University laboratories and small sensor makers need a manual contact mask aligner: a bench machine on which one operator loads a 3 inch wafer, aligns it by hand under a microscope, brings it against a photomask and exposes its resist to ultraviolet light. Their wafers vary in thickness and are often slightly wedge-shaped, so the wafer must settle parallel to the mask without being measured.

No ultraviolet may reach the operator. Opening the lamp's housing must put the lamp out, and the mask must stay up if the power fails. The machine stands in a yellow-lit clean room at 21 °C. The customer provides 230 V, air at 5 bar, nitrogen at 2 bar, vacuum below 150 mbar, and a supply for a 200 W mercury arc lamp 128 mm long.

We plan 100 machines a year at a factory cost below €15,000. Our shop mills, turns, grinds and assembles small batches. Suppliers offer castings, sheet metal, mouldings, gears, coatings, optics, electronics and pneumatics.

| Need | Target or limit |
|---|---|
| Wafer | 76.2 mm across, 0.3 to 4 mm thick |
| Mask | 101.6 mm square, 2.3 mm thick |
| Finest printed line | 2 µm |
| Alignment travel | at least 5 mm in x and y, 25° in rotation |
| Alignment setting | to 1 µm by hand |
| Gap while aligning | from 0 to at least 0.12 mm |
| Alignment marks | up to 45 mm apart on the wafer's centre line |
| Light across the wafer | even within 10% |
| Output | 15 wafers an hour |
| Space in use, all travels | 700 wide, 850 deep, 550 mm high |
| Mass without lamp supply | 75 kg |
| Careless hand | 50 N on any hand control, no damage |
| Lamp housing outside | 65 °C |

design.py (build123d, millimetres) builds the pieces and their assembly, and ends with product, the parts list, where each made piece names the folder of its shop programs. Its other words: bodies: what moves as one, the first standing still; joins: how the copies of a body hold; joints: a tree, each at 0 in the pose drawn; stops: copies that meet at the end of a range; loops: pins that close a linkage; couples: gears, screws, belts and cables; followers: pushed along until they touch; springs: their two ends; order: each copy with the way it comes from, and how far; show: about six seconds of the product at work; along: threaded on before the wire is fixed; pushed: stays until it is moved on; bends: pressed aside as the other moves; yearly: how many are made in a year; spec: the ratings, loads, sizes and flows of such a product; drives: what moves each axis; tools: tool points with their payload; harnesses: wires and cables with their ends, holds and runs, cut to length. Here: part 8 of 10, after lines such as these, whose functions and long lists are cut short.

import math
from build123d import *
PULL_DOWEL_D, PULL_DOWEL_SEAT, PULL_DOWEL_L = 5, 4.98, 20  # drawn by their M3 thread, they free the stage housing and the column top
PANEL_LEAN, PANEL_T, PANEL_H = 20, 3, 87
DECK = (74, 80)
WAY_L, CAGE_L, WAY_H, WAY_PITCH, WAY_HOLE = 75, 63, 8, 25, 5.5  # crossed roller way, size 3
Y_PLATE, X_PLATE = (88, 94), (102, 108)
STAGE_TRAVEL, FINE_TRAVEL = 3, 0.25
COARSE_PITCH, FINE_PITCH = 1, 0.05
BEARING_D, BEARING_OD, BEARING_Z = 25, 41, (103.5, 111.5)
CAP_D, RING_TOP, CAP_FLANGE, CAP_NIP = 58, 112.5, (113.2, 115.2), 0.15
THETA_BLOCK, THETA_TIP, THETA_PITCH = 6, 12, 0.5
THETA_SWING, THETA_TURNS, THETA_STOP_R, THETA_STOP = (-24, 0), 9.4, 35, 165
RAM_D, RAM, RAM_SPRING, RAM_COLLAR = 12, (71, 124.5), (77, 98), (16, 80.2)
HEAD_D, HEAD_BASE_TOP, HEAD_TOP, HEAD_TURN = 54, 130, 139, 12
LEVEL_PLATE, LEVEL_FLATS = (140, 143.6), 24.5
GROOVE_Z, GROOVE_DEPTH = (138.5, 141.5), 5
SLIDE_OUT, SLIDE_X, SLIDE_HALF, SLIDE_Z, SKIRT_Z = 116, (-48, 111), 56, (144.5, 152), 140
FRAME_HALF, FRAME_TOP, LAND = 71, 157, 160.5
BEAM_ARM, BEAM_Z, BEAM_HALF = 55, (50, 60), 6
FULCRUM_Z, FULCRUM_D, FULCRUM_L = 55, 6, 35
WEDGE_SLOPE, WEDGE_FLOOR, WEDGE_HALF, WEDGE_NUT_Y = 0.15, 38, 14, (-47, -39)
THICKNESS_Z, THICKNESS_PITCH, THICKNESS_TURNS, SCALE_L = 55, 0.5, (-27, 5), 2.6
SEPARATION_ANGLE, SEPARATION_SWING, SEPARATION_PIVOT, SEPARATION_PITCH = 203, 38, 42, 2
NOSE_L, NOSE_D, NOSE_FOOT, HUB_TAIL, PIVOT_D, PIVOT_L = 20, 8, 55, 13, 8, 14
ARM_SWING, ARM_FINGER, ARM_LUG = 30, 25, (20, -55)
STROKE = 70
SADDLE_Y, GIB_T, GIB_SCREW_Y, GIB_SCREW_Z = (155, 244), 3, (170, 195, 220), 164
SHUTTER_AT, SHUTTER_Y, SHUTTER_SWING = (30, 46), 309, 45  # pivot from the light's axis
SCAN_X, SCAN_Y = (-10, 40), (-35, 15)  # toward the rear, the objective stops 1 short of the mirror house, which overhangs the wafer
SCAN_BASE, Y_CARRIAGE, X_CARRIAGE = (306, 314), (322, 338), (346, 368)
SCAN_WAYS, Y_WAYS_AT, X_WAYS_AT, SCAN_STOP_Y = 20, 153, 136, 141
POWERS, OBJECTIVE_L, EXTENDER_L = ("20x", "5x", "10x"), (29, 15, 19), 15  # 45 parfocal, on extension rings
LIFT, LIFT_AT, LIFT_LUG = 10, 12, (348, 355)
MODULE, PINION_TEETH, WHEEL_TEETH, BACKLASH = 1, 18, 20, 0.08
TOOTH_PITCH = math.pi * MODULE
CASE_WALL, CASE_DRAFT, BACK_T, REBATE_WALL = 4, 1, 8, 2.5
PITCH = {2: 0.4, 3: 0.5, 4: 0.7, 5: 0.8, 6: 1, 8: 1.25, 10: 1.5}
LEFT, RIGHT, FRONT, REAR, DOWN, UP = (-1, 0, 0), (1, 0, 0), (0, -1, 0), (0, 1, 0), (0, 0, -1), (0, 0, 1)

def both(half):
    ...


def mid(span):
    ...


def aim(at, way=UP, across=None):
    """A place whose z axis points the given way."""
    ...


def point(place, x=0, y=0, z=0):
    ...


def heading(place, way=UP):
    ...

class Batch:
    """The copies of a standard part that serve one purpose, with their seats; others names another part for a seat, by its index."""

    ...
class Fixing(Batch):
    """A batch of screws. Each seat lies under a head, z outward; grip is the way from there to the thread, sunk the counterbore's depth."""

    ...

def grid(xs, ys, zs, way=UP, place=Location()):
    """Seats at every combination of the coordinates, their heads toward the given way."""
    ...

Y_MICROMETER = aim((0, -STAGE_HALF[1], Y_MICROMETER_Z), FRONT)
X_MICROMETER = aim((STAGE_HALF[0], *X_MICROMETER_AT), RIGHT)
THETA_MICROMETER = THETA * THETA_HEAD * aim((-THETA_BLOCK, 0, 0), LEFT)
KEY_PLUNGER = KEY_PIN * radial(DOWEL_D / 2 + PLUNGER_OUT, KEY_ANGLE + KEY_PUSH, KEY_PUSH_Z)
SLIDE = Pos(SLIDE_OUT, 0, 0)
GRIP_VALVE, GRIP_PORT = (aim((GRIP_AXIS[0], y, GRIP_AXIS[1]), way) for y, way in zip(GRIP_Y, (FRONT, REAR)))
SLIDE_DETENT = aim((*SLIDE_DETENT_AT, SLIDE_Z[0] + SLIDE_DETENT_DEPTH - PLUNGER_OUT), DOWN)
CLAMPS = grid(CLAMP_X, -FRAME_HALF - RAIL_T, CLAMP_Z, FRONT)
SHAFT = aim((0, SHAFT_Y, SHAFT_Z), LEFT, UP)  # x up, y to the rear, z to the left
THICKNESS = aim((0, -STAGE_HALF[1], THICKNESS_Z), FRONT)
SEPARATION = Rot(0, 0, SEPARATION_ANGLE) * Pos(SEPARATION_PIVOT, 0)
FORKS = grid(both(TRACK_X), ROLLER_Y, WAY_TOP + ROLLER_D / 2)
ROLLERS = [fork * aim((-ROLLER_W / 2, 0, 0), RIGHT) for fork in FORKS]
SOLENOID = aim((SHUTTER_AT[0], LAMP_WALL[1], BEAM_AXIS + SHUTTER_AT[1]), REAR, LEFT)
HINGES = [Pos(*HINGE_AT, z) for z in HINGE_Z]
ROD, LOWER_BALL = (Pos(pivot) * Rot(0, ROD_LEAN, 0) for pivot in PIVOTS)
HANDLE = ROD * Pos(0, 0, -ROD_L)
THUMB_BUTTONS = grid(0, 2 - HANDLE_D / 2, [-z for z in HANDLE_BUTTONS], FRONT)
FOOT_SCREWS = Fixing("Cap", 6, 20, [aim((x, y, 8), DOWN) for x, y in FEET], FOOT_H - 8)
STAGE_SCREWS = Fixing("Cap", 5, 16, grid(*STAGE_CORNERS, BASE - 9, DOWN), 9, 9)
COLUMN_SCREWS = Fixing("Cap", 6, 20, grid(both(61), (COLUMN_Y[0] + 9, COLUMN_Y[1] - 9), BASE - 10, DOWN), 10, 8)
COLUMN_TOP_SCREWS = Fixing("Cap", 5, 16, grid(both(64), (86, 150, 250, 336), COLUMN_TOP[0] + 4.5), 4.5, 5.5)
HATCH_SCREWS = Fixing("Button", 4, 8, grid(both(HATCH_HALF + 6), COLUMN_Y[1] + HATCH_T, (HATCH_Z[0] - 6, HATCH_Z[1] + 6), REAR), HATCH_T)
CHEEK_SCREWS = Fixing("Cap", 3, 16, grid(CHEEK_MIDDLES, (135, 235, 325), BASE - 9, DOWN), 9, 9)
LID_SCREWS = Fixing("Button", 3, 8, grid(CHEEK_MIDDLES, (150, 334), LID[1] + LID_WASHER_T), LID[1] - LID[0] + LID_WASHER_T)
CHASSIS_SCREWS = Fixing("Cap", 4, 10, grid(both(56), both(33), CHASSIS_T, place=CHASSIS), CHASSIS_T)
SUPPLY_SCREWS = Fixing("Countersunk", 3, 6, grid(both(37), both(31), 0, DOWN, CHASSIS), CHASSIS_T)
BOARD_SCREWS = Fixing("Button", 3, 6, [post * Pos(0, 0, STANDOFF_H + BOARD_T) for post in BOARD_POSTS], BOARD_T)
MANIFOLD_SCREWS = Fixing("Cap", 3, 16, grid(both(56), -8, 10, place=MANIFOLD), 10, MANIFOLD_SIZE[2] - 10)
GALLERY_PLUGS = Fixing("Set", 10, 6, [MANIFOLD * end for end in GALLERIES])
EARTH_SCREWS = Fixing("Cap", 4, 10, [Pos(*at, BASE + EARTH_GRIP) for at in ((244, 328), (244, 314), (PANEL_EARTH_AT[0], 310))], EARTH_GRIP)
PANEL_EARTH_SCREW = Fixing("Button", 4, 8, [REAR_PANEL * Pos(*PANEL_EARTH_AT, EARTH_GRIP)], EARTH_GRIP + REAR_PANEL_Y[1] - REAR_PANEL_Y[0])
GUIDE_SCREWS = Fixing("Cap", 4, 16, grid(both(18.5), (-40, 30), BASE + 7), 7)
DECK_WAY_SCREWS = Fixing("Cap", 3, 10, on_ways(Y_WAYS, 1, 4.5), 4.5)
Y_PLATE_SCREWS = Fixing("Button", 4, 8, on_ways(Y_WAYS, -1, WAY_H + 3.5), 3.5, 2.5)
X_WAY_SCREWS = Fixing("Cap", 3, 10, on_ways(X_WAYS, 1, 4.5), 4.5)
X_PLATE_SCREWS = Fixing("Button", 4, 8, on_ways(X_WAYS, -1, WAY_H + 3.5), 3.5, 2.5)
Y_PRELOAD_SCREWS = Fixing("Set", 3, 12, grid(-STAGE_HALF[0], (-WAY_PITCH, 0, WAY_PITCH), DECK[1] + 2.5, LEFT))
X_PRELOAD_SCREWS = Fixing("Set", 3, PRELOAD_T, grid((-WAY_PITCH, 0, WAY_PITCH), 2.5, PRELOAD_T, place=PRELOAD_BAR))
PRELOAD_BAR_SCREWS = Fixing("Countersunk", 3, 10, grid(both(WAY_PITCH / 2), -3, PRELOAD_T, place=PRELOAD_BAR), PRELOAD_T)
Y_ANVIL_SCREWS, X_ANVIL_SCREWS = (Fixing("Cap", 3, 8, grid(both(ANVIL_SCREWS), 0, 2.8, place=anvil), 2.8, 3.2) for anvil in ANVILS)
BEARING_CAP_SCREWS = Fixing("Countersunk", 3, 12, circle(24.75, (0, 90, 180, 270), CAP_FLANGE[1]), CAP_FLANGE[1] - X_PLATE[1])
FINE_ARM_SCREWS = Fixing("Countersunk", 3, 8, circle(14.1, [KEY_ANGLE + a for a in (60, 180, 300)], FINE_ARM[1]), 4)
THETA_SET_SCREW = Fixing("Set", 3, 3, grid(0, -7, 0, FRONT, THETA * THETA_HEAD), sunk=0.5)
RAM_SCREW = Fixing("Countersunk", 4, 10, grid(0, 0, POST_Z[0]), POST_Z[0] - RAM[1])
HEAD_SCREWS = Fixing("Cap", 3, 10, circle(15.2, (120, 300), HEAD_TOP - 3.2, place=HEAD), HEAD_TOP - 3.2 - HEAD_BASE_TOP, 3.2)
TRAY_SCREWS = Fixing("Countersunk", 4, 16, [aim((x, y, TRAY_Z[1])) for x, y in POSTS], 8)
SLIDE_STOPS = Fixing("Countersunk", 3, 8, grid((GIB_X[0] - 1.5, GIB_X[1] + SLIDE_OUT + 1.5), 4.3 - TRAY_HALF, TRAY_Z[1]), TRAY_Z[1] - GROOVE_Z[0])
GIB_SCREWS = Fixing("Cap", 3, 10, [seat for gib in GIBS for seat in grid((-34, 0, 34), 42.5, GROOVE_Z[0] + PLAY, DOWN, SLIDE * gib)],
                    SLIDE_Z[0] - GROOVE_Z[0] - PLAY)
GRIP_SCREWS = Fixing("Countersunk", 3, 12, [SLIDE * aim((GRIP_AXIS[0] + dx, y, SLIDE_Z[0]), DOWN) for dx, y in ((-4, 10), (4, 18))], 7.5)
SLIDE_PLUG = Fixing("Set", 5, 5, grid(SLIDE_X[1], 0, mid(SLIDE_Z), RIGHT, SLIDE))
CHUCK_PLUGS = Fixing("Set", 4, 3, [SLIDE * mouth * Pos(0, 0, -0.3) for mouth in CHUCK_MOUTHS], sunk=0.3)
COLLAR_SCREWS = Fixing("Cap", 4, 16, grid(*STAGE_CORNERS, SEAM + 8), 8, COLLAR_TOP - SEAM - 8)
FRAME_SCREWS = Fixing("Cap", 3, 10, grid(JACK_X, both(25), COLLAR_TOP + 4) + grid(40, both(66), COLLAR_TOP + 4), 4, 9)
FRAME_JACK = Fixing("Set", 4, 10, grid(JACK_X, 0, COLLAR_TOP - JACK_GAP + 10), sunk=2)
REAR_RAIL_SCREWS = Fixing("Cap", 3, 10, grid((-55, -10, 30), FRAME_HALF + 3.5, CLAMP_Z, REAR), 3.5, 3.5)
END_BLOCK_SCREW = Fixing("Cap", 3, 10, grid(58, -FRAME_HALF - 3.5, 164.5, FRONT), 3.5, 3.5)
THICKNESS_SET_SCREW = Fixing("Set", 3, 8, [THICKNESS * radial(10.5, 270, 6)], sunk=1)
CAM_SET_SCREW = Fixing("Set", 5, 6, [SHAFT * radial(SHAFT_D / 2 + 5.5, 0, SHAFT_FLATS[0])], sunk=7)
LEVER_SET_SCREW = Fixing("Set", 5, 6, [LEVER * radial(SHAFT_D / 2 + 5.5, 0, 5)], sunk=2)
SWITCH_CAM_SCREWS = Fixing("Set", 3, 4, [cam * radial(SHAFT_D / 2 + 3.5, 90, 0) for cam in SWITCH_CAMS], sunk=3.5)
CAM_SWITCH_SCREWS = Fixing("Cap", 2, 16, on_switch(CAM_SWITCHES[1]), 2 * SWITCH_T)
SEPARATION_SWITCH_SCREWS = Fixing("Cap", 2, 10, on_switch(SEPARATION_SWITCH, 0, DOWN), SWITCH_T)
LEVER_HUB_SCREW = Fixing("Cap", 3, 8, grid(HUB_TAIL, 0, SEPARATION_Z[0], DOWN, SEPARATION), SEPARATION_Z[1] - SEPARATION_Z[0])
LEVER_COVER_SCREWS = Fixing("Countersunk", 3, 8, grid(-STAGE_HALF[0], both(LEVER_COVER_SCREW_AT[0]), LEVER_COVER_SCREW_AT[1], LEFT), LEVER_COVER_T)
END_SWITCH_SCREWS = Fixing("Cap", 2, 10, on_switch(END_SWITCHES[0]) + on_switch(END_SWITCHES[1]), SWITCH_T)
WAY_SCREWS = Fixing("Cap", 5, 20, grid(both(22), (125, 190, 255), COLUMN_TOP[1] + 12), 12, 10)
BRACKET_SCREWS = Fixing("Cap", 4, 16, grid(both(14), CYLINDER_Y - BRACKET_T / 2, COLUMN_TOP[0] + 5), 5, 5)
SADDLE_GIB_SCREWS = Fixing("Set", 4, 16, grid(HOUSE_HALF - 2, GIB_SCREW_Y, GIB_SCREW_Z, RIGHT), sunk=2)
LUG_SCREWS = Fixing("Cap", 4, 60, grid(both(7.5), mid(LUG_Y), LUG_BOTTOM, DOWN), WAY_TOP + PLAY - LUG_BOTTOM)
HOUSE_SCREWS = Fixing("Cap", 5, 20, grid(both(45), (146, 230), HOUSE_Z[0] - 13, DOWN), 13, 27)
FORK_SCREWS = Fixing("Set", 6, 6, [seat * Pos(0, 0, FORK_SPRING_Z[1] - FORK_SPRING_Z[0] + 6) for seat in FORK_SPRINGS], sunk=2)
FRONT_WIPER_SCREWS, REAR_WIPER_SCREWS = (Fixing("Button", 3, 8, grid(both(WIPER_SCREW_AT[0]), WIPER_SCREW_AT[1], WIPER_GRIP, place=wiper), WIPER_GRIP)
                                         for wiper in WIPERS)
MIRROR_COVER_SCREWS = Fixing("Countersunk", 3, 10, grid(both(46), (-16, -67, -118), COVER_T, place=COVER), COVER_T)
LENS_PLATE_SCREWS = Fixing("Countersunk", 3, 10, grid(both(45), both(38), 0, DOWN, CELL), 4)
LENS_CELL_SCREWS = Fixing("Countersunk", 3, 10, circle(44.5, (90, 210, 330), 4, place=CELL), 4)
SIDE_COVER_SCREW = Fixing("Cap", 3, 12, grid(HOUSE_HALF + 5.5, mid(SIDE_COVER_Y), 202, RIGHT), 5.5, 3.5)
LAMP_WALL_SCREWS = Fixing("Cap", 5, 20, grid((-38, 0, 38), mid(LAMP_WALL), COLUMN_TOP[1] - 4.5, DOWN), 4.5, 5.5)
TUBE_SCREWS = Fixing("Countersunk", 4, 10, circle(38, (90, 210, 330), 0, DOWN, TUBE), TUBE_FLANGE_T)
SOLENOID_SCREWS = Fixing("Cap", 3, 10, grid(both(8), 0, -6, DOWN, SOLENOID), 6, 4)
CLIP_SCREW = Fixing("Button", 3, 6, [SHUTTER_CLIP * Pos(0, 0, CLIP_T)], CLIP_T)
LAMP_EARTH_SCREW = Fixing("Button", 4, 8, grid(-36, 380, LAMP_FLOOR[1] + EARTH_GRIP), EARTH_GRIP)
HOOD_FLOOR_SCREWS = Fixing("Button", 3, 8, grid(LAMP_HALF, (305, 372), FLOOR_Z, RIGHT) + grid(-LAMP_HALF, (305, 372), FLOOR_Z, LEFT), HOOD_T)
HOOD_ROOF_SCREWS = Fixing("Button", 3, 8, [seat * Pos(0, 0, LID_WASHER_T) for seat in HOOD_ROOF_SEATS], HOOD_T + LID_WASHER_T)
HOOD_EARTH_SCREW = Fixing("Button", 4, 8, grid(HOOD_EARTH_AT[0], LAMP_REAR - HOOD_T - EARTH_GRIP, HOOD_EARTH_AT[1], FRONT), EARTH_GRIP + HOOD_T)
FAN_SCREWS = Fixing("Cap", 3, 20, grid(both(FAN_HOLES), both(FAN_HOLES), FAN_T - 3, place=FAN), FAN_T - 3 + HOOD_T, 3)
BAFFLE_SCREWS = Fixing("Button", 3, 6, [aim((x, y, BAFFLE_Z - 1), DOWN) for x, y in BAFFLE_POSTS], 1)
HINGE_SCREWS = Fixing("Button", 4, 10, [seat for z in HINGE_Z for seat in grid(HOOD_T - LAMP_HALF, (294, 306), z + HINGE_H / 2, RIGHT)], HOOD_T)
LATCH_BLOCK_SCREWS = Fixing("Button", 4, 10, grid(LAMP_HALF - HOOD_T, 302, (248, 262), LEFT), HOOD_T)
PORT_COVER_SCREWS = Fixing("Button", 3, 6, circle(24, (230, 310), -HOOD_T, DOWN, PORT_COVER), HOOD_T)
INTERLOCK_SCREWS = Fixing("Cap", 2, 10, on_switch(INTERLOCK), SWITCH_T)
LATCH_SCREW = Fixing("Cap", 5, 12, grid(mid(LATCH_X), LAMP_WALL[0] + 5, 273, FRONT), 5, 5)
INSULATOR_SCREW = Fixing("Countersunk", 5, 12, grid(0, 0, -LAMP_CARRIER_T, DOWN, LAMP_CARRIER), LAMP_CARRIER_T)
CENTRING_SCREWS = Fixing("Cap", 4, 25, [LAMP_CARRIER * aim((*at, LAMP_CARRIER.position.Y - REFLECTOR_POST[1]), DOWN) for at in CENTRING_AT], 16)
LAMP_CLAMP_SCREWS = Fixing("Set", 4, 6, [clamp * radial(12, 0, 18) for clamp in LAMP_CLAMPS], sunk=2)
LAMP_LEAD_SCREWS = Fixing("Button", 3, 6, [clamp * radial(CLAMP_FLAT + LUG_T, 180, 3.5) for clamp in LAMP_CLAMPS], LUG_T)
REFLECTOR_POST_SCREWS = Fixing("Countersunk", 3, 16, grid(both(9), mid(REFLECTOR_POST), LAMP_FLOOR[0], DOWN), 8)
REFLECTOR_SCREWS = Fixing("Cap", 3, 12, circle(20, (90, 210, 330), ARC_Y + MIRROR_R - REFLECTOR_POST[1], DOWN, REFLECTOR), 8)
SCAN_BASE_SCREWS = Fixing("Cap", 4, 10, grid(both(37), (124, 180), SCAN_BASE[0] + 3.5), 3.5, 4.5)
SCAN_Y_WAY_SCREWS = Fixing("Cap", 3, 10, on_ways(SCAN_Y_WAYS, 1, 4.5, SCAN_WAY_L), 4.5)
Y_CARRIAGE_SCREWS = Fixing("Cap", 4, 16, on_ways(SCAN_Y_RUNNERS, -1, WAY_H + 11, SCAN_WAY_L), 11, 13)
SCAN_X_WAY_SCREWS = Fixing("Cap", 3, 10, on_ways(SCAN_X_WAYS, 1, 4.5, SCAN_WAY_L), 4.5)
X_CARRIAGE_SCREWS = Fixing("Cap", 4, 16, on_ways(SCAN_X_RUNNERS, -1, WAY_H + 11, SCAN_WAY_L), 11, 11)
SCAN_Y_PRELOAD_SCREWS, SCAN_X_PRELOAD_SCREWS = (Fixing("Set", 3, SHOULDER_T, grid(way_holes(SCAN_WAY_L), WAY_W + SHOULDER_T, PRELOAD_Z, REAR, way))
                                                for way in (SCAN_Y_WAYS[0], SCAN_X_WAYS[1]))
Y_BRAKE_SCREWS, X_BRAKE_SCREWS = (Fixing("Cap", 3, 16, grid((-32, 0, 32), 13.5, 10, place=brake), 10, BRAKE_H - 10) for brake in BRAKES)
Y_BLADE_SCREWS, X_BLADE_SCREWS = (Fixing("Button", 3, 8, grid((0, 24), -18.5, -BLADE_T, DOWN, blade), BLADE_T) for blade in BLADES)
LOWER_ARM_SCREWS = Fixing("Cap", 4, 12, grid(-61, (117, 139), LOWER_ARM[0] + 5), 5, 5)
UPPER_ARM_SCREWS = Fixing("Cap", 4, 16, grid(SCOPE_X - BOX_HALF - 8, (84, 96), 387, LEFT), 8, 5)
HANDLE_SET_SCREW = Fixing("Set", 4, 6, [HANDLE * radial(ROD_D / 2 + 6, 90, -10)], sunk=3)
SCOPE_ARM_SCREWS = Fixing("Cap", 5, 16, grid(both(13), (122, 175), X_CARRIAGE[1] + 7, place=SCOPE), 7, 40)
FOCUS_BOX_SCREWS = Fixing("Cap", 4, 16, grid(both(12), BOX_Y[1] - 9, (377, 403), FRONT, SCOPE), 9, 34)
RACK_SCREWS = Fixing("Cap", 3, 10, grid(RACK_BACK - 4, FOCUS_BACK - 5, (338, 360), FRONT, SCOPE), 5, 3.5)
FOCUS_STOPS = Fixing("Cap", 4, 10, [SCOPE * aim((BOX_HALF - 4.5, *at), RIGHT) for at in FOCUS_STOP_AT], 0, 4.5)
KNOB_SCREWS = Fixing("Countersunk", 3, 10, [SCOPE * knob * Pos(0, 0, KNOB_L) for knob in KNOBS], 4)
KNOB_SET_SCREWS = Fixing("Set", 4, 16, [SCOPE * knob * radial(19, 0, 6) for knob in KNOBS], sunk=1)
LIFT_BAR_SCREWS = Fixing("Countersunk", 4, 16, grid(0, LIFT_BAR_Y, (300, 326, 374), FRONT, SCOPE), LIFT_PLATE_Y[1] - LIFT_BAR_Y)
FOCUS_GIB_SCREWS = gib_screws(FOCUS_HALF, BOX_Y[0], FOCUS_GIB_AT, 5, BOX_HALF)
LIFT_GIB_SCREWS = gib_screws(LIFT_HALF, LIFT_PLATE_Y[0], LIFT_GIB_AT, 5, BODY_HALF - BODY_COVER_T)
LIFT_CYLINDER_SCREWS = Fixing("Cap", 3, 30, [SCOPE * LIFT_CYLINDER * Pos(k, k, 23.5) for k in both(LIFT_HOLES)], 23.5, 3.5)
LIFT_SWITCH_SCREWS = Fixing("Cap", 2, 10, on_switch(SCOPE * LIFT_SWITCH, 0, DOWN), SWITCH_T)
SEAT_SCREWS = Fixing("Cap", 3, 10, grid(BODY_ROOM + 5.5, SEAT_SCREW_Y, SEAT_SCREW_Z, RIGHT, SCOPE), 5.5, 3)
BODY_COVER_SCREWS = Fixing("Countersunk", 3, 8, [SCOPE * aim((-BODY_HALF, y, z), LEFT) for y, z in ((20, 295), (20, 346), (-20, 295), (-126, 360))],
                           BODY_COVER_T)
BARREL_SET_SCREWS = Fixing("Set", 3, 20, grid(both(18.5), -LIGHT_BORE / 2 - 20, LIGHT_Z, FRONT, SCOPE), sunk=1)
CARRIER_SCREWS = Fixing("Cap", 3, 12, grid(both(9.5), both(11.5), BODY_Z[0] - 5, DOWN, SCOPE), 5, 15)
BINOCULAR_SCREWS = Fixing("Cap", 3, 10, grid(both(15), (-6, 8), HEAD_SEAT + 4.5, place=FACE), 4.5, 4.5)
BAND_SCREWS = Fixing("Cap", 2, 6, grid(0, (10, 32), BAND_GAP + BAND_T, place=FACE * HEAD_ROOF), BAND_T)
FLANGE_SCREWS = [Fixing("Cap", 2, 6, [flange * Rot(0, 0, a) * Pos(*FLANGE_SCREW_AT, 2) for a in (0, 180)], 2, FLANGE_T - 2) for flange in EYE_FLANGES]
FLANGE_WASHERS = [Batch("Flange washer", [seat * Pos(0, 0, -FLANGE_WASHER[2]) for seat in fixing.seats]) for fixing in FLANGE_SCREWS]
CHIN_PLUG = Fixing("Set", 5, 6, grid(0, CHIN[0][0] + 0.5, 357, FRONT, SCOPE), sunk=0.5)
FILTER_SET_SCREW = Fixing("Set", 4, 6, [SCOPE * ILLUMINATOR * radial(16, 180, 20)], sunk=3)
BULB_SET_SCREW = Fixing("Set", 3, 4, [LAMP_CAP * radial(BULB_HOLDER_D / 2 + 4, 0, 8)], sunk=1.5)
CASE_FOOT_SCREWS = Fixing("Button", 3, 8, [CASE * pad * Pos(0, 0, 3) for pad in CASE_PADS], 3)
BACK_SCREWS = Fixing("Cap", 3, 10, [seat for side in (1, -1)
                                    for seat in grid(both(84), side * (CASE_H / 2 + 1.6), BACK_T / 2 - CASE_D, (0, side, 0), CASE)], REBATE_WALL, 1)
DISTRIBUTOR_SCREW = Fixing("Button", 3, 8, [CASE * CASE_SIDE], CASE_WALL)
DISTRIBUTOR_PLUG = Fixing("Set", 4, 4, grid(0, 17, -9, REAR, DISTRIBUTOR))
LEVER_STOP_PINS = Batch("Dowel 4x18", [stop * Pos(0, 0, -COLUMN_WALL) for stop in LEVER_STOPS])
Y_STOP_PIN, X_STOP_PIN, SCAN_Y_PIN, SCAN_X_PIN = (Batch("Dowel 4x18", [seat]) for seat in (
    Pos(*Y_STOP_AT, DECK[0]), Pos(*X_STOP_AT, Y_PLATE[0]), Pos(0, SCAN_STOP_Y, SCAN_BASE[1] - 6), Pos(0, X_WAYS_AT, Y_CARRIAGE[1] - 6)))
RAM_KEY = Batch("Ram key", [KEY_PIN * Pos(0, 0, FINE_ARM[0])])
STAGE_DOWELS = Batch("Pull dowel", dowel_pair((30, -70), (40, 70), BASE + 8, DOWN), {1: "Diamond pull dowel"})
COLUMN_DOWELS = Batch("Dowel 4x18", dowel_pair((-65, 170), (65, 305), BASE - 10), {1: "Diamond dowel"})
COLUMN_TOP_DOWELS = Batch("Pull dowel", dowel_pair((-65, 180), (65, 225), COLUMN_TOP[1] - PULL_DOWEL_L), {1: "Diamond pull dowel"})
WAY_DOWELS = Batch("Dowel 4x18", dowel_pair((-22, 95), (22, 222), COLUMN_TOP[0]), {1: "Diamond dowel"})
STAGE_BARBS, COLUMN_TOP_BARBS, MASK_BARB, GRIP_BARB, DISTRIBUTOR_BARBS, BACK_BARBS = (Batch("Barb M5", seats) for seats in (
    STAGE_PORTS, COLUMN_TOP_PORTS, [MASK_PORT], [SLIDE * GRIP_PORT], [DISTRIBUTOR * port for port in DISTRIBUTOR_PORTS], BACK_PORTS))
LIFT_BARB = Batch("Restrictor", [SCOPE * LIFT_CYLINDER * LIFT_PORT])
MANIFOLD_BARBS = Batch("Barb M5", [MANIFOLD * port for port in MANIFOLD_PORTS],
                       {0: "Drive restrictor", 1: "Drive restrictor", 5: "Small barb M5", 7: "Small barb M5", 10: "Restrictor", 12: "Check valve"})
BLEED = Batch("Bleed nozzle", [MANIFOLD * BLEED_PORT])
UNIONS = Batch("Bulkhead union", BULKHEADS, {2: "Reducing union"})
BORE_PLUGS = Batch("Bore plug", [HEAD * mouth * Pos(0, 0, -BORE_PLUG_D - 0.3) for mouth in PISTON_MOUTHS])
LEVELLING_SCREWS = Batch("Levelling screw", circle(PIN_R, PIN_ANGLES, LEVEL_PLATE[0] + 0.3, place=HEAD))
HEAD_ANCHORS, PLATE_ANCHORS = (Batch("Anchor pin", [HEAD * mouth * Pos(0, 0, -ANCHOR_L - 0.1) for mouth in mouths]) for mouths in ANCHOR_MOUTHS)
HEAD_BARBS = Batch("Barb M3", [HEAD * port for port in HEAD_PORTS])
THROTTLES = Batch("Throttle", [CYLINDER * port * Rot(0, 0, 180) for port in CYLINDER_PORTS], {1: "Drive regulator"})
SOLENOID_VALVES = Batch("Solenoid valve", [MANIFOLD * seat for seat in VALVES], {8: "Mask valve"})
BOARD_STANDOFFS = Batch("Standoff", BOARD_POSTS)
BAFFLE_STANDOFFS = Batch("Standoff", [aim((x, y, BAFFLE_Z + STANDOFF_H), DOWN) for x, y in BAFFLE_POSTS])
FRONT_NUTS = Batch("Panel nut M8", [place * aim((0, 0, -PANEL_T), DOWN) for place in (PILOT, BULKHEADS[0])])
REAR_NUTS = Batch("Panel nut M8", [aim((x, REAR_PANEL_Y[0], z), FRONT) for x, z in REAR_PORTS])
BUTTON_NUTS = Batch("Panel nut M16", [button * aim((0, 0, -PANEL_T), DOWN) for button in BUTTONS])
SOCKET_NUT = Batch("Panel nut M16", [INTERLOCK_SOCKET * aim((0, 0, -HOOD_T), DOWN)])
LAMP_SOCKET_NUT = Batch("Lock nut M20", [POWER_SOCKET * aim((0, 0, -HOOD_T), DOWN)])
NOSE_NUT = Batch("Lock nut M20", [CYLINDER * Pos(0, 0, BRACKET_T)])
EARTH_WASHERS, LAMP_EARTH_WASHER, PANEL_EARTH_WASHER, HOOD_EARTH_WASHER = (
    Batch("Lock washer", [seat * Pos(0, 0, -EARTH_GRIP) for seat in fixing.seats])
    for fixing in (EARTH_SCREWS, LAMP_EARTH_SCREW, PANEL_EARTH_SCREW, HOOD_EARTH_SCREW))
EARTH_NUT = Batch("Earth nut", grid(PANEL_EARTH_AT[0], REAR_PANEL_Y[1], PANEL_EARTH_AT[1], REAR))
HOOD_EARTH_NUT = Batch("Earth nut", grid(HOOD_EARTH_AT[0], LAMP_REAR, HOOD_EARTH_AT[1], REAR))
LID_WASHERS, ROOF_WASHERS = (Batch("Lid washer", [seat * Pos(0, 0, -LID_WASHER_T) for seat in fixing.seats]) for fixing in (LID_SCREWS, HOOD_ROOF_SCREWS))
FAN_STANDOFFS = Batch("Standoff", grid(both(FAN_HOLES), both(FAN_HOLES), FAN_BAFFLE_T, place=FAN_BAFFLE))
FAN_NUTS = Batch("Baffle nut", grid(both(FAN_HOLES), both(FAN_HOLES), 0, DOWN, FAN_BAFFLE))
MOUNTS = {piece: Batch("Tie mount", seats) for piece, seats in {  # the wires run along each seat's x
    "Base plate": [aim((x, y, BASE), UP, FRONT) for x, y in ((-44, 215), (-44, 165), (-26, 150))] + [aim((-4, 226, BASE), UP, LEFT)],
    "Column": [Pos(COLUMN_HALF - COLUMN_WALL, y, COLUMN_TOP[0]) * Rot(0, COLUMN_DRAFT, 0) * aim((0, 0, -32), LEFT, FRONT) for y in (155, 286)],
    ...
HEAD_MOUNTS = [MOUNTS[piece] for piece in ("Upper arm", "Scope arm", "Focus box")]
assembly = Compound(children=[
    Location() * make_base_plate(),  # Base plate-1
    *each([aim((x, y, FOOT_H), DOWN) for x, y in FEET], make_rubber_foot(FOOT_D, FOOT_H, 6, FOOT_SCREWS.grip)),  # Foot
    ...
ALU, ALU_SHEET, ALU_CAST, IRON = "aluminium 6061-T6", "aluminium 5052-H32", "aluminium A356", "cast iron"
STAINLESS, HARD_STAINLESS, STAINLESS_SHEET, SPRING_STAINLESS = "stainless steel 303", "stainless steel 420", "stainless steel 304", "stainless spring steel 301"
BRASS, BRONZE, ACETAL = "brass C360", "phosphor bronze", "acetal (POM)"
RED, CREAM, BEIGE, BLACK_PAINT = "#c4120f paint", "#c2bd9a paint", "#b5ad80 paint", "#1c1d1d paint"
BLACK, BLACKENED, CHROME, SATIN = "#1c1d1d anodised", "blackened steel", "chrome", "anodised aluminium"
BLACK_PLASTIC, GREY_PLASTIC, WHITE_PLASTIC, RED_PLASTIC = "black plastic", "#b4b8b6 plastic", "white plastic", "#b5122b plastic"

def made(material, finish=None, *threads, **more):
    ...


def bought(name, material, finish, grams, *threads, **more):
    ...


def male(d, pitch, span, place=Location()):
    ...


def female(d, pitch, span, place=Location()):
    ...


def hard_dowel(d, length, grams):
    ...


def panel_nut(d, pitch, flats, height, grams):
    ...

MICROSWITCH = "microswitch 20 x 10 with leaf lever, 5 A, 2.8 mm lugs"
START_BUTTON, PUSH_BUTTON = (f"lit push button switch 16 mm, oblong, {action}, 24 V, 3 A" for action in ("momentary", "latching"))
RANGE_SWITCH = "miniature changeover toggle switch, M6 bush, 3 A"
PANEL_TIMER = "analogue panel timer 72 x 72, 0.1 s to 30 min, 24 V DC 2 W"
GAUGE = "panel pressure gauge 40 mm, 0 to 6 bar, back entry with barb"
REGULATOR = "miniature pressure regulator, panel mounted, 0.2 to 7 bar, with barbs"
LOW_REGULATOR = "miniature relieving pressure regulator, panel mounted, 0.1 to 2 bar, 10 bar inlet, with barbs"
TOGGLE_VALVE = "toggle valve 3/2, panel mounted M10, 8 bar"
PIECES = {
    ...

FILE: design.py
    "Power supply": bought("enclosed power supply 24 V 50 W, 2.2 A, 99 x 82 x 30", "aluminium", None, 230,
                           *[female(3, 0.5, (0, 3.5), at) for at in grid(both(37), both(31), 0)]),
    "Mains inlet": bought("snap-in power entry module, IEC C14 with switch and 1 A fuse", "PA6", BLACK_PLASTIC, 25),
    "Relay board": made("FR4", "green plastic"),
    "Manifold": made(ALU, SATIN),
    "Bulkhead union": bought("barbed bulkhead union M8, for 4 mm hose", "brass", "nickel", 6, male(8, 0.75, (-9, 0))),
    "Reducing union": bought("barbed bulkhead union M8, 4 mm to 3 mm hose", "brass", "nickel", 6, male(8, 0.75, (-9, 0))),
    "Timer": bought(PANEL_TIMER, "PC", GREY_PLASTIC, 160),
    "Timer knob": bought(PANEL_TIMER, "PC", "#3a3c3d plastic", 6),
    "Timer knob cap": bought(PANEL_TIMER, "PC", GREY_PLASTIC, 0.3),
    "Start button": bought(START_BUTTON, "PA6", BLACK_PLASTIC, 9, male(16, 1, (-12, 0))),
    "Start button cap": bought(START_BUTTON, "PC", "#d9d8c8 plastic", 1),
    "Push button": bought(PUSH_BUTTON, "PA6", BLACK_PLASTIC, 9, male(16, 1, (-12, 0))),
    "Push button cap": bought(PUSH_BUTTON, "PC", "#d9d8c8 plastic", 1),
    "Contact lamp": bought("red LED pilot lamp M8, 24 V DC", "PC", "#4a1214 plastic", 4, male(8, 0.75, (-12, 0))),
    "Range switch": bought(RANGE_SWITCH, "brass", "nickel", 4, male(6, 0.75, (-PANEL_T, 6))),
    "Range switch lever": bought(RANGE_SWITCH, "brass", CHROME, 0.7),
    "Panel nut M6": panel_nut(6, 0.75, 8, 2, 0.45),

    "Case": made(ALU_CAST, BEIGE),
    "Case back": made(ALU, BEIGE),
    "Case front foot": bought("screw-on rubber bumper 15 x 8, for M3", "rubber", "black rubber", 2),
    "Case rear foot": bought("screw-on rubber bumper 12 x 6, for M3", "rubber", "black rubber", 1),
    "Distributor": made(BRASS),
    "Gauge": bought(GAUGE, "steel", CHROME, 55, male(40, 1, (-12, 0))),
    "Gauge dial": bought(GAUGE, "aluminium", "white paint", 2),
    "Gauge needle": bought(GAUGE, "aluminium", BLACK_PAINT, 0.1),
    "Gauge window": bought(GAUGE, "acrylic", "clear", 1.4),
    "Gauge ring nut": bought("ring nut M40x1", "PA6", BLACK_PLASTIC, 2, female(40, 1, (0, 4))),
    "Regulator": bought(REGULATOR, "zinc", None, 110, male(28, 1, (-CASE_WALL, 5))),
    "Regulator knob": bought(REGULATOR, "acetal", BLACK_PLASTIC, 9),
    "Regulator lock ring": bought(REGULATOR, "acetal", RED_PLASTIC, 1),
    "Low regulator": bought(LOW_REGULATOR, "zinc", None, 110, male(28, 1, (-CASE_WALL, 5))),
    "Low regulator knob": bought(LOW_REGULATOR, "acetal", BLACK_PLASTIC, 9),
    "Low regulator lock ring": bought(LOW_REGULATOR, "acetal", RED_PLASTIC, 1),
    "Regulator nut": bought("ring nut M28x1", "aluminium", SATIN, 3, female(28, 1, (0, 4))),
    "Toggle valve": bought(TOGGLE_VALVE, "brass", None, 45, male(10, 1, (-CASE_WALL, 6))),
    "Toggle valve lever": bought(TOGGLE_VALVE, "brass", None, 0.7),
    "Panel nut M10": panel_nut(10, 1, 14, 3, 2.2),

    "Microswitch": bought(MICROSWITCH, "PBT", BLACK_PLASTIC, 2),
    "Microswitch leaf": bought(MICROSWITCH, SPRING_STAINLESS, None, 0.15, flexible=True),
    "Solenoid valve": bought("cartridge solenoid valve 3/2, normally closed, M8, 24 V DC 1.5 W, vacuum to 7 bar", "steel", BLACK_PLASTIC, 24,
                             male(8, 0.75, (-6, 0))),
    "Mask valve": bought("cartridge solenoid valve 3/2, normally open, M8, 24 V DC 1.5 W, vacuum to 7 bar", "steel", BLACK_PLASTIC, 24,
                         male(8, 0.75, (-6, 0))),
    "Throttle": bought("one-way flow control valve M5, barb for 4 mm hose", "brass", "nickel", 9, male(5, 0.8, (-4, 0))),
    "Drive regulator": bought("miniature pressure regulator M5 with free return flow, 1 to 7 bar, barb for 4 mm hose", "brass", "nickel", 14,
                              male(5, 0.8, (-4, 0))),
    "Barb M3": bought("barbed hose fitting M3, for 3 mm hose, sealant on its thread", "brass", "nickel", 0.5, male(3, 0.5, (-2.1, 0))),
    "Barb M5": bought("barbed hose fitting M5, for 4 mm hose, sealant on its thread", "brass", "nickel", 1.6, male(5, 0.8, (-3.5, 0))),
    "Small barb M5": bought("barbed hose fitting M5, for 3 mm hose, sealant on its thread", "brass", "nickel", 1.5, male(5, 0.8, (-3.5, 0))),
    "Bleed nozzle": bought("jet nozzle M5, 0.4 orifice, sealant on its thread", "brass", None, 1.2, male(5, 0.8, (-3.5, 0))),
    "Restrictor": bought("barbed hose fitting M5, for 4 mm hose, 0.15 orifice, sealant on its thread", "brass", "nickel", 1.6, male(5, 0.8, (-3.5, 0))),
    "Drive restrictor": bought("barbed hose fitting M5, for 4 mm hose, 0.5 orifice, sealant on its thread", "brass", "nickel", 1.6, male(5, 0.8, (-3.5, 0))),
    "Check valve": bought("barbed check valve M5 for vacuum, 4 mm hose, free toward the barb, sealant on its thread", "brass", "nickel", 1.6,
                          male(5, 0.8, (-3.5, 0))),
    "Lock washer": bought("serrated lock washer DIN 6798 A 4.3", "spring steel", "nickel", 0.1),
    "Lid washer": bought("serrated lock washer DIN 6798 A 3.2", "spring steel", "nickel", 0.05),
    "Earth nut": {"bought": "ISO4032 M4"},
    "Tie mount": bought("self-adhesive cable tie mount 13 x 13", "PA6", WHITE_PLASTIC, 0.4),
    "Cable clip": bought("P-clip 2.5 mm for M3, stainless", "stainless steel", None, 0.9),
    "Small grommet": bought("rubber grommet for a 4 mm hole, 2.5 bore", "rubber", "black rubber", 0.1),
    "Standoff": bought("brass spacer stud M3 x 10, male and female", "brass", "nickel", 2, male(3, 0.5, (-6, 0)), female(3, 0.5, (3, 10))),
    "Dowel 4x18": hard_dowel(4, 18, 1.8),
    "Pull dowel": bought("hardened dowel pin 5 m6 x 20 with M3 pull thread and air flat, steel, DIN 7979 D", "hardened steel, 60 HRC", "ground steel", 2.7,
                         female(3, 0.5, (PULL_DOWEL_L - 6, PULL_DOWEL_L))),
    "Diamond dowel": bought("hardened diamond locating pin 4 m6 x 18, nose 3.97 x 8, steel", "hardened steel, 60 HRC", "ground steel", 1.4),
    "Diamond pull dowel": bought("hardened diamond locating pin 5 m6 x 20 with M3 pull thread, nose 4.97 x 10, steel", "hardened steel, 60 HRC",
                                 "ground steel", 2, female(3, 0.5, (PULL_DOWEL_L - 6, PULL_DOWEL_L))),
    "Lock nut M20": bought("thin lock nut M20x1.5, hexagon 24, 4 thick, stainless steel", "stainless steel", None, 5.8, female(20, 1.5, (0, 4))),
    "Panel nut M8": panel_nut(8, 0.75, 10, 2, 0.69),
    "Panel nut M16": panel_nut(16, 1, 19, 2.5, 2.3),
    **{piece: {"bought": size, "finish": BLACKENED} for piece, size in Fixing.sizes.items()},
}


def copies(*items):
    """Names of copies, from batches, pieces that occur once, and (piece, number, number, ...)."""
    names = []
    for item in items:
        if isinstance(item, Batch):
            names += item.copies
        elif isinstance(item, str):
            names.append(f"{item}-1")
        else:
            names += [f"{item[0]}-{n}" for n in item[1:]]
    return names


def switch(*numbers):
    return ("Microswitch", *numbers), ("Microswitch leaf", *numbers)


def brake(n):
    return [(piece, n) for piece in ("Brake block", "Brake piston", "Piston seal", "Elbow")]


def eye_optics(n):
    return [(piece, n) for piece in ("Eye prism", "Rocker pin", "Eye flange", "Eye tube", "Eyepiece", "Eye lens")]


# Bodies and joints

BUTTON_NAMES = ["exposure button", "power button", "soft contact button", "mask vacuum button"]
BUTTON_UNITS = [("Start button", 1), ("Push button", 1), ("Push button", 2), ("Push button", 3)]
REGULATOR_NAMES = ["air regulator", "bladder regulator", "nitrogen regulator"]
REGULATOR_UNITS = [("Regulator", 1), ("Low regulator", 1), ("Low regulator", 2)]
TOGGLE_NAMES = ["nitrogen toggle", "air toggle"]
THUMB_NAMES = ["x release", "y release"]
CLAMP_NAMES = ["left clamp", "right clamp"]
FORK_NAMES, ROLLER_NAMES = ["left fork", "right fork"], ["left roller", "right roller"]

BODIES = {
    "frame": copies("Base plate"),
    "contact": copies("Contact shaft", "Contact cam", ("Switch cam", 1, 2), "Contact lever", "Lever handle", CAM_SET_SCREW, LEVER_SET_SCREW, SWITCH_CAM_SCREWS),
    "thickness": copies("Thickness spindle", "Thickness knob", "Thickness lock", THICKNESS_SET_SCREW),
    "wedge": copies("Wedge"),
    "fulcrum": copies("Fulcrum"),
    "beam": copies("Beam", ("Spring post", 7), "Separation spring", "Separation stop", *switch(3), SEPARATION_SWITCH_SCREWS),
    "separation": copies("Separation screw", "Tip ball", "Separation arm", ("Spring post", 8), "Separation nut"),
    "separation lever": copies("Separation lever", "Lever hub", LEVER_HUB_SCREW),
    **{f"{axis} coarse": copies(("Micrometer thimble", n)) for n, axis in enumerate("yx", 1)},
    **{f"{axis} fine": copies(("Micrometer spindle", n)) for n, axis in enumerate("yx", 1)},
    "stage y": copies("Y plate", ("Moving rail", 1, 2), ("Fixed rail", 3, 4), "Anvil", ("Spring post", 2, 3), ("Return spring", 2), X_STOP_PIN, Y_PLATE_SCREWS,
                      X_WAY_SCREWS, Y_ANVIL_SCREWS, "Preload bar", PRELOAD_BAR_SCREWS, X_PRELOAD_SCREWS),
    "stage x": copies("X plate", ("Moving rail", 3, 4), ("Anvil", 2), ("Spring post", 4), "Theta bearing outer ring", "Bearing cap", "Theta wave washer",
                      "Theta stop pin", ("Tray post", 1, 2, 3, 4), "Tray", ("Ball plunger body", 4), X_PLATE_SCREWS, X_ANVIL_SCREWS, BEARING_CAP_SCREWS,
                      TRAY_SCREWS, SLIDE_STOPS),
    "theta coarse": copies("Theta lever", "Theta micrometer sleeve", ("Spring post", 5), "Theta spring", THETA_SET_SCREW),
    "theta fine": copies("Theta micrometer thimble"),
    "theta": copies("Ram sleeve", "Theta bearing inner ring", "Sleeve nut", "Fine arm", ("Spring post", 6), "Ram spring", "Ball cage", RAM_KEY,
                    FINE_ARM_SCREWS),
    "ram": copies("Ram", "Head base", "Bladder", "Levelling head", ("Pin piston", 1, 2, 3), ("O-ring 5x1", 1, 2, 3), "Centre post", "Vacuum seal",
                  "O-ring 12x1", ("Hold-down spring", 1, 2, 3), HEAD_ANCHORS, ("Ball plunger body", 3), HEAD_BARBS, BORE_PLUGS, RAM_SCREW, HEAD_SCREWS),
    "key preload": copies(("Ball plunger ball", 3)),
    "slide detent": copies(("Ball plunger ball", 4)),
    "levelling": copies("Levelling plate", ("Levelling pin", 1, 2, 3), LEVELLING_SCREWS, PLATE_ANCHORS),
    "transport": copies("Transport slide", ("Slide gib", 1, 2), "Finger grip", "O-ring 3.5x1", "Grip valve", GRIP_BARB, GIB_SCREWS, GRIP_SCREWS,
                        SLIDE_PLUG),
    "grip button": copies("Grip button"),
    "chuck": copies("Chuck", CHUCK_PLUGS),
    **{name: copies(("Clamp screw", n), ("Clamp grip", n)) for n, name in enumerate(CLAMP_NAMES, 1)},
    "mask holder": copies("Mask holder", "Mask rim", MASK_BARB),
    "mirror house": copies("Saddle", "Saddle gib", "Drive lug", "Drive rod", ("Rod nut", 1, 2), "Mirror house", "Mirror cover", "Turning mirror", "Side cover",
                           ("Oiler", 1, 2), ("Wiper", 1, 2), ("Wiper plate", 1, 2),
                           ("Roller spring", 1, 2, 3, 4), FORK_SCREWS, FRONT_WIPER_SCREWS, REAR_WIPER_SCREWS, "Lens plate", "Lens cell", "Lens skirt",
                           "Front lens", "Lens spacer", "Scan base", ("Fixed scan rail", 1, 2), *brake(1), "Lower arm", ("Pivot cup", 2), "Cup ring",
                           SCAN_Y_PIN, SCAN_Y_PRELOAD_SCREWS, SADDLE_GIB_SCREWS, LUG_SCREWS,
                           HOUSE_SCREWS, MIRROR_COVER_SCREWS, LENS_PLATE_SCREWS, LENS_CELL_SCREWS, SIDE_COVER_SCREW, SCAN_BASE_SCREWS, SCAN_Y_WAY_SCREWS,
                           Y_BRAKE_SCREWS, LOWER_ARM_SCREWS),
    **{name: copies(("Roller fork", n), ("Roller axle", n), ("Roller inner ring", n)) for n, name in enumerate(FORK_NAMES, 1)},
    **{name: copies(("Roller outer ring", n)) for n, name in enumerate(ROLLER_NAMES, 1)},
    "shutter": copies("Solenoid shaft", "Shutter blade", "Shutter nut"),
    "latch": copies(LATCH_SCREW),
    "lamp house": copies("Lamp hood", "Lamp floor", "Lamp roof", "Lamp baffle", "Port cover", ("Hinge block", 1, 2), "Latch block", "Mercury lamp",
                         ("Electrode", 1, 2), ("Lamp clamp", 1, 2), "Insulator", "Lamp carrier", ("Centring spring", 1, 2, 3), CENTRING_SCREWS,
                         "Reflector post", "Reflector cell",
                         "Reflector", "Lamp supply socket", "Interlock socket", *switch(6), SOCKET_NUT, LAMP_SOCKET_NUT,
                         BAFFLE_STANDOFFS, HOOD_FLOOR_SCREWS, HOOD_ROOF_SCREWS, BAFFLE_SCREWS,
                         HINGE_SCREWS, LATCH_BLOCK_SCREWS, PORT_COVER_SCREWS, INTERLOCK_SCREWS, INSULATOR_SCREW, LAMP_CLAMP_SCREWS, LAMP_LEAD_SCREWS,
                         LAMP_EARTH_SCREW, LAMP_EARTH_WASHER, REFLECTOR_POST_SCREWS, REFLECTOR_SCREWS, "Lamp fan", "Fan baffle", "Thermostat", FAN_SCREWS,
                         FAN_STANDOFFS, FAN_NUTS, HOOD_EARTH_SCREW, HOOD_EARTH_WASHER, HOOD_EARTH_NUT, ROOF_WASHERS),
    "scan y": copies("Y carriage", ("Moving scan rail", 1, 2), ("Fixed scan rail", 3, 4), "Brake blade", *brake(2), SCAN_X_PIN, Y_CARRIAGE_SCREWS,
                     SCAN_X_WAY_SCREWS, SCAN_X_PRELOAD_SCREWS, Y_BLADE_SCREWS, X_BRAKE_SCREWS),
    "scan x": copies("X carriage", ("Moving scan rail", 3, 4), ("Brake blade", 2), "Scope arm", "Focus box", ("Focus hub", 1, 2), ("Focus wave washer", 1, 2),
                     "Pinion axle", ("Ball plunger body", 2), "Upper arm", "Pivot cup", "Cup lid", X_CARRIAGE_SCREWS, X_BLADE_SCREWS, UPPER_ARM_SCREWS,
                     SCOPE_ARM_SCREWS, FOCUS_BOX_SCREWS, FOCUS_STOPS, "Focus gib", FOCUS_GIB_SCREWS, *HEAD_MOUNTS),
    "scan rod": copies("Scan rod", "Top ball", "Scan handle", ("Thumb switch", 1, 2), HANDLE_SET_SCREW),
    "sliding ball": copies("Sliding ball"),
    **{name: copies(("Thumb button", n)) for n, name in enumerate(THUMB_NAMES, 1)},
    "focus knob": copies("Focus shaft", ("Dog pin", 2), ("Focus knob", 1, 2), KNOB_SCREWS, KNOB_SET_SCREWS),
    "fine focus": copies("Focus worm", "Dog pin"),
    "worm drag": copies(("Ball plunger ball", 2)),
    "focus pinion": copies("Focus pinion", "Worm wheel"),

    "focus": copies("Focus slide", "Focus rack", "Lift plate", "Small grommet", "Lift bar", "Lift rod", *switch(7), RACK_SCREWS, LIFT_BAR_SCREWS,
                    LIFT_SWITCH_SCREWS),
    "lift": copies("Scope body", "Body cover", "Lift cylinder", "Mirror seat", ("Folding mirror", 1, 2), "Splitter plug", "Beam splitter", "Tube lens",
                   "Turret carrier", "Turret screw", "Ball plunger body", "Binocular head", ("Guide rod", 1, 2), "Dividing prism", ("Rocker pin", 3),
                   "Head band", "Illuminator neck", "Filter collar", "Illuminator tube", "Collector lens", "Illuminator cap",
                   "Microscope bulb", "Bulb holder", BULB_SET_SCREW, LIFT_BARB, LIFT_CYLINDER_SCREWS, SEAT_SCREWS, BODY_COVER_SCREWS, BARREL_SET_SCREWS,
                   CARRIER_SCREWS, BINOCULAR_SCREWS, BAND_SCREWS, CHIN_PLUG, FILTER_SET_SCREW, "Lift gib", LIFT_GIB_SCREWS),
    "left eye": copies("Left eye slide", *eye_optics(1), FLANGE_SCREWS[0], FLANGE_WASHERS[0]),
    "right eye": copies("Right eye slide", *eye_optics(2), FLANGE_SCREWS[1], FLANGE_WASHERS[1], "Retaining screw", "Eye wave washer"),
    "eye rocker": copies("Eye rocker"),
    "turret": copies("Turret", *[f"{piece} {power}" for piece in ("Objective", "Objective lens") for power in POWERS], "Dust cap",
                     ("Extension ring", 1, 2, 3)),
    "detent": copies("Ball plunger ball"),
    "timer": copies("Timer knob", "Timer knob cap"),
    "range switch": copies("Range switch lever"),
    **{name: copies((f"{piece} cap", n)) for name, (piece, n) in zip(BUTTON_NAMES, BUTTON_UNITS)},
    **{name: copies((f"{piece} knob", n), (f"{piece} lock ring", n)) for name, (piece, n) in zip(REGULATOR_NAMES, REGULATOR_UNITS)},
    **{name: copies(("Toggle valve lever", n)) for n, name in enumerate(TOGGLE_NAMES, 1)},
}


def joined(how, holder, *items):
    return [[copy, *copies(holder), how] for copy in copies(*items)]


JOINS = [
    *joined("press", "Column", ("Shaft bush", 1, 2)),
    # Anaerobic compound holds the top ball and the pins in cast iron, locks screws that are set once or that a piece turns on, and seals the plugs.
    *joined("glue", "Scan rod", "Top ball"),
    *joined("glue", "Column", LEVER_STOP_PINS),
    *joined("glue", "Stage housing", Y_STOP_PIN, Y_PRELOAD_SCREWS, "Lever pivot screw"),
    *joined("glue", "Preload bar", X_PRELOAD_SCREWS),
    *joined("glue", "Saddle", SADDLE_GIB_SCREWS),
    *joined("glue", "Mirror house", FORK_SCREWS),
    *joined("glue", "Levelling plate", LEVELLING_SCREWS, PLATE_ANCHORS),
    *joined("glue", "Head base", ("Ball plunger body", 3)),
    *joined("glue", "Tray", ("Ball plunger body", 4)),
    *joined("glue", "Scan base", SCAN_Y_PRELOAD_SCREWS),
    *joined("glue", "Y carriage", SCAN_X_PRELOAD_SCREWS),
    *joined("glue", "Levelling head", HEAD_ANCHORS),
    *joined("glue", "Right eye slide", "Retaining screw"),
    *joined("glue", "Solenoid shaft", "Shutter nut"),
    *joined("glue", "Turret carrier", "Turret screw", "Ball plunger body"),
    *joined("glue", "Focus box", "Pinion axle", ("Ball plunger body", 2), FOCUS_GIB_SCREWS),
    *joined("glue", "Manifold", GALLERY_PLUGS),
    *joined("glue", "Transport slide", SLIDE_PLUG),
    *joined("glue", "Distributor", DISTRIBUTOR_PLUG),
    *joined("glue", "Head base", "Bladder"),  # silicone adhesive round its stem
    *joined("press", "Base plate", STAGE_DOWELS, COLUMN_DOWELS),
    *joined("press", "Column top", COLUMN_TOP_DOWELS, WAY_DOWELS),
    *[[f"Roller axle-{n}", f"{piece}-{n}", "press"] for n in (1, 2) for piece in ("Roller fork", "Roller inner ring")],
    *joined("press", "Separation screw", "Tip ball"),
    *joined("press", "Y plate", X_STOP_PIN),
    *joined("press", "X plate", "Theta stop pin"),
    *joined("press", "Fine arm", RAM_KEY),
    *joined("press", "Beam", "Separation stop"),
    *joined("press", "Levelling head", "Vacuum seal", BORE_PLUGS),
    *joined("glue", "Chuck", CHUCK_PLUGS),
    *[[f"Clamp grip-{n}", f"Clamp screw-{n}", "press"] for n in (1, 2)],
    *joined("glue", "Mirror cover", "Turning mirror"),
    *joined("glue", "Lens cell", "Lens skirt"),
    *joined("glue", "Mask holder", "Mask rim"),
    *joined("press", "Lamp wall", ("Hinge pin", 1, 2)),
    *joined("glue", "Reflector cell", "Reflector"),  # heat-proof ceramic cement
    *joined("press", "Scan base", SCAN_Y_PIN),
    *joined("press", "Y carriage", SCAN_X_PIN),
    *joined("press", "Upper arm", "Pivot cup"),
    *joined("press", "Lower arm", ("Pivot cup", 2)),
    *joined("press", "Focus box", ("Focus hub", 1, 2)),
    *joined("press", "Focus pinion", "Worm wheel"),
    *joined("glue", "Focus worm", "Dog pin"),
    *joined("glue", "Focus shaft", ("Dog pin", 2)),
    *joined("glue", "Scope body", "Tube lens", LIFT_GIB_SCREWS),
    *joined("glue", "Mirror seat", ("Folding mirror", 1, 2)),
    *joined("glue", "Splitter plug", "Beam splitter"),
    *joined("press", "Binocular head", ("Guide rod", 1, 2)),
    *joined("glue", "Binocular head", "Dividing prism", ("Rocker pin", 3)),
    *joined("glue", "Left eye slide", "Eye prism", "Rocker pin"),
    *joined("glue", "Right eye slide", ("Eye prism", 2), ("Rocker pin", 2)),
    *[[f"Eyepiece-{n}", f"Eye tube-{n}", "rests"] for n in (1, 2)],
    *[[f"{inner}-{n}", f"{outer}-{n}", "press"] for n in (1, 2, 3)
      for inner, outer in (("Gauge dial", "Gauge"), ("Gauge window", "Gauge"), ("Gauge needle", "Gauge dial"))],
    *[[f"{piece} knob-{n}", f"{piece} lock ring-{n}", "press"] for piece, n in REGULATOR_UNITS],
    *joined("press", "Timer knob", "Timer knob cap"),
    *joined("press", "Lift plate", "Small grommet"),
    *[join for piece, mounts in MOUNTS.items() for join in joined("glue", piece, mounts)],
    *joined("snap", "Front panel", "Timer"),
    *joined("snap", "Rear panel", "Mains inlet"),
    *joined("rests", "Control lid", ("Case front foot", 1, 2), ("Case rear foot", 1, 2)),
]


def joint(name, kind, on, place, span=None, **more):
    """Moves the body of the same name about or along the place's z axis."""
    return {"name": name, "type": kind, "on": on, "moves": name, "at": point(place), "axis": heading(place), **({"range": list(span)} if span else {}), **more}


def turns(travel, pitch):
    return [360 * t / pitch for t in travel]


def toggle_pivot(place):
    return place * aim((0, 0, 3), RIGHT)


STAGE_RANGE = both(STAGE_TRAVEL + FINE_TRAVEL)
WORM_RATIO, RACK_RATIO = 1 / WHEEL_TEETH, TOOTH_PITCH * PINION_TEETH / 360
CLAMP_LOOSE, LATCH_LOOSE = 180, 3240

JOINTS = [
    joint("contact", "hinge", "frame", SHAFT, (0, 180)),
    joint("thickness", "hinge", "frame", THICKNESS, turns(THICKNESS_TURNS, 1), holds_by=copies("Thickness lock", "Stage housing")),
    joint("wedge", "slide", "frame", aim((0, 0, WEDGE_FLOOR + 2), REAR), [n * THICKNESS_PITCH for n in THICKNESS_TURNS]),
    joint("fulcrum", "slide", "frame", Pos(0, BEAM_ARM, FULCRUM_Z), (-2.2, 0.5)),
    joint("beam", "hinge", "fulcrum", aim((0, BEAM_ARM, FULCRUM_Z), LEFT), (-2.5, 7.5)),
    joint("separation", "screw", "beam", Pos(0, 0, FULCRUM_Z), (-1, ARM_SWING), pitch=SEPARATION_PITCH),
    joint("separation lever", "hinge", "frame", SEPARATION * Pos(0, 0, DECK[0] - PIVOT_L / 2), (-SEPARATION_SWING, 0),
          holds_by=copies("Lever wave washer", "Separation lever")),
    *[joint(f"{axis} coarse", "screw", "frame", place, turns(both(STAGE_TRAVEL), COARSE_PITCH), pitch=COARSE_PITCH)
      for axis, place in zip("yx", (Y_MICROMETER, X_MICROMETER))],
    *[joint(f"{axis} fine", "screw", f"{axis} coarse", place, turns(both(FINE_TRAVEL), FINE_PITCH), pitch=FINE_PITCH)
      for axis, place in zip("yx", (Y_MICROMETER, X_MICROMETER))],
    joint("stage y", "slide", "frame", aim((0, 0, DECK[1] + WAY_H / 2), REAR), STAGE_RANGE),
    joint("stage x", "slide", "stage y", aim((0, 0, Y_PLATE[1] + WAY_H / 2), RIGHT), STAGE_RANGE),
    joint("theta coarse", "hinge", "stage x", Pos(0, 0, RING_TOP), THETA_SWING, holds_by=copies("Theta wave washer", "Theta lever")),
    joint("theta fine", "screw", "theta coarse", THETA_MICROMETER, both(360 * THETA_TURNS), pitch=THETA_PITCH),
    joint("theta", "hinge", "stage x", Pos(0, 0, mid(BEARING_Z)), (THETA_SWING[0] - 3.2, THETA_SWING[1] + 3.2)),
    joint("ram", "slide", "theta", Pos(0, 0, mid(RAM)), (-4.3, 7.2)),
    joint("levelling", "slide", "ram", Pos(0, 0, HEAD_TOP), (HEAD_TOP - LEVEL_PLATE[0], 0), holds_by="load"),
    joint("key preload", "slide", "ram", KEY_PLUNGER, (0, 0.6)),
    joint("slide detent", "slide", "stage x", SLIDE_DETENT, (0, 0.6)),
    joint("transport", "slide", "stage x", aim((SLIDE_OUT, 0, mid(GROOVE_Z)), RIGHT), (-SLIDE_OUT, 0)),
    joint("grip button", "slide", "transport", SLIDE * GRIP_VALVE, (-1.5, 0)),
    joint("chuck", "slide", "transport", SLIDE * Pos(0, 0, SLIDE_Z[1]), (0, 6), lifts_off=True),
    *[joint(name, "screw", "frame", place, turns((0, 8), PITCH[5]), pitch=PITCH[5], comes_out=True) for name, place in zip(CLAMP_NAMES, CLAMPS)],
    joint("mask holder", "slide", "frame", aim((0, 0, LAND), LEFT), (0, 130), comes_out=True, after={**dict.fromkeys(CLAMP_NAMES, CLAMP_LOOSE), "scan y": -15},
          holds_by=copies("Clamp rail", "Mask holder")),
    joint("mirror house", "slide", "frame", aim((0, mid(SADDLE_Y), GIB_SCREW_Z), FRONT), (0, STROKE), after={"lift": LIFT}),
    *[joint(name, "slide", "mirror house", place, both(0.4)) for name, place in zip(FORK_NAMES, FORKS)],
    *[joint(name, "hinge", fork, place) for name, fork, place in zip(ROLLER_NAMES, FORK_NAMES, ROLLERS)],
    joint("shutter", "hinge", "frame", SOLENOID, (0, SHUTTER_SWING)),
    joint("lamp house", "hinge", "frame", HINGES[0], (0, 90), after={"latch": LATCH_LOOSE}),
    joint("latch", "screw", "lamp house", LATCH_SCREW.seats[0], (0, LATCH_LOOSE), pitch=PITCH[5], comes_out=True),
    joint("scan y", "slide", "mirror house", aim((0, Y_WAYS_AT, SCAN_BASE[1] + WAY_H / 2), REAR), SCAN_Y, holds_by=copies("Brake piston", "Brake blade")),
    joint("scan x", "slide", "scan y", aim((0, X_WAYS_AT, Y_CARRIAGE[1] + WAY_H / 2), RIGHT), SCAN_X, holds_by=copies(("Brake piston", 2), ("Brake blade", 2))),
    joint("scan rod", "ball", "scan x", ROD, both(27)),
    joint("sliding ball", "slide", "scan rod", LOWER_BALL, both(10)),
    *[joint(name, "slide", "scan rod", HANDLE * place, (-1, 0)) for name, place in zip(THUMB_NAMES, THUMB_BUTTONS)],
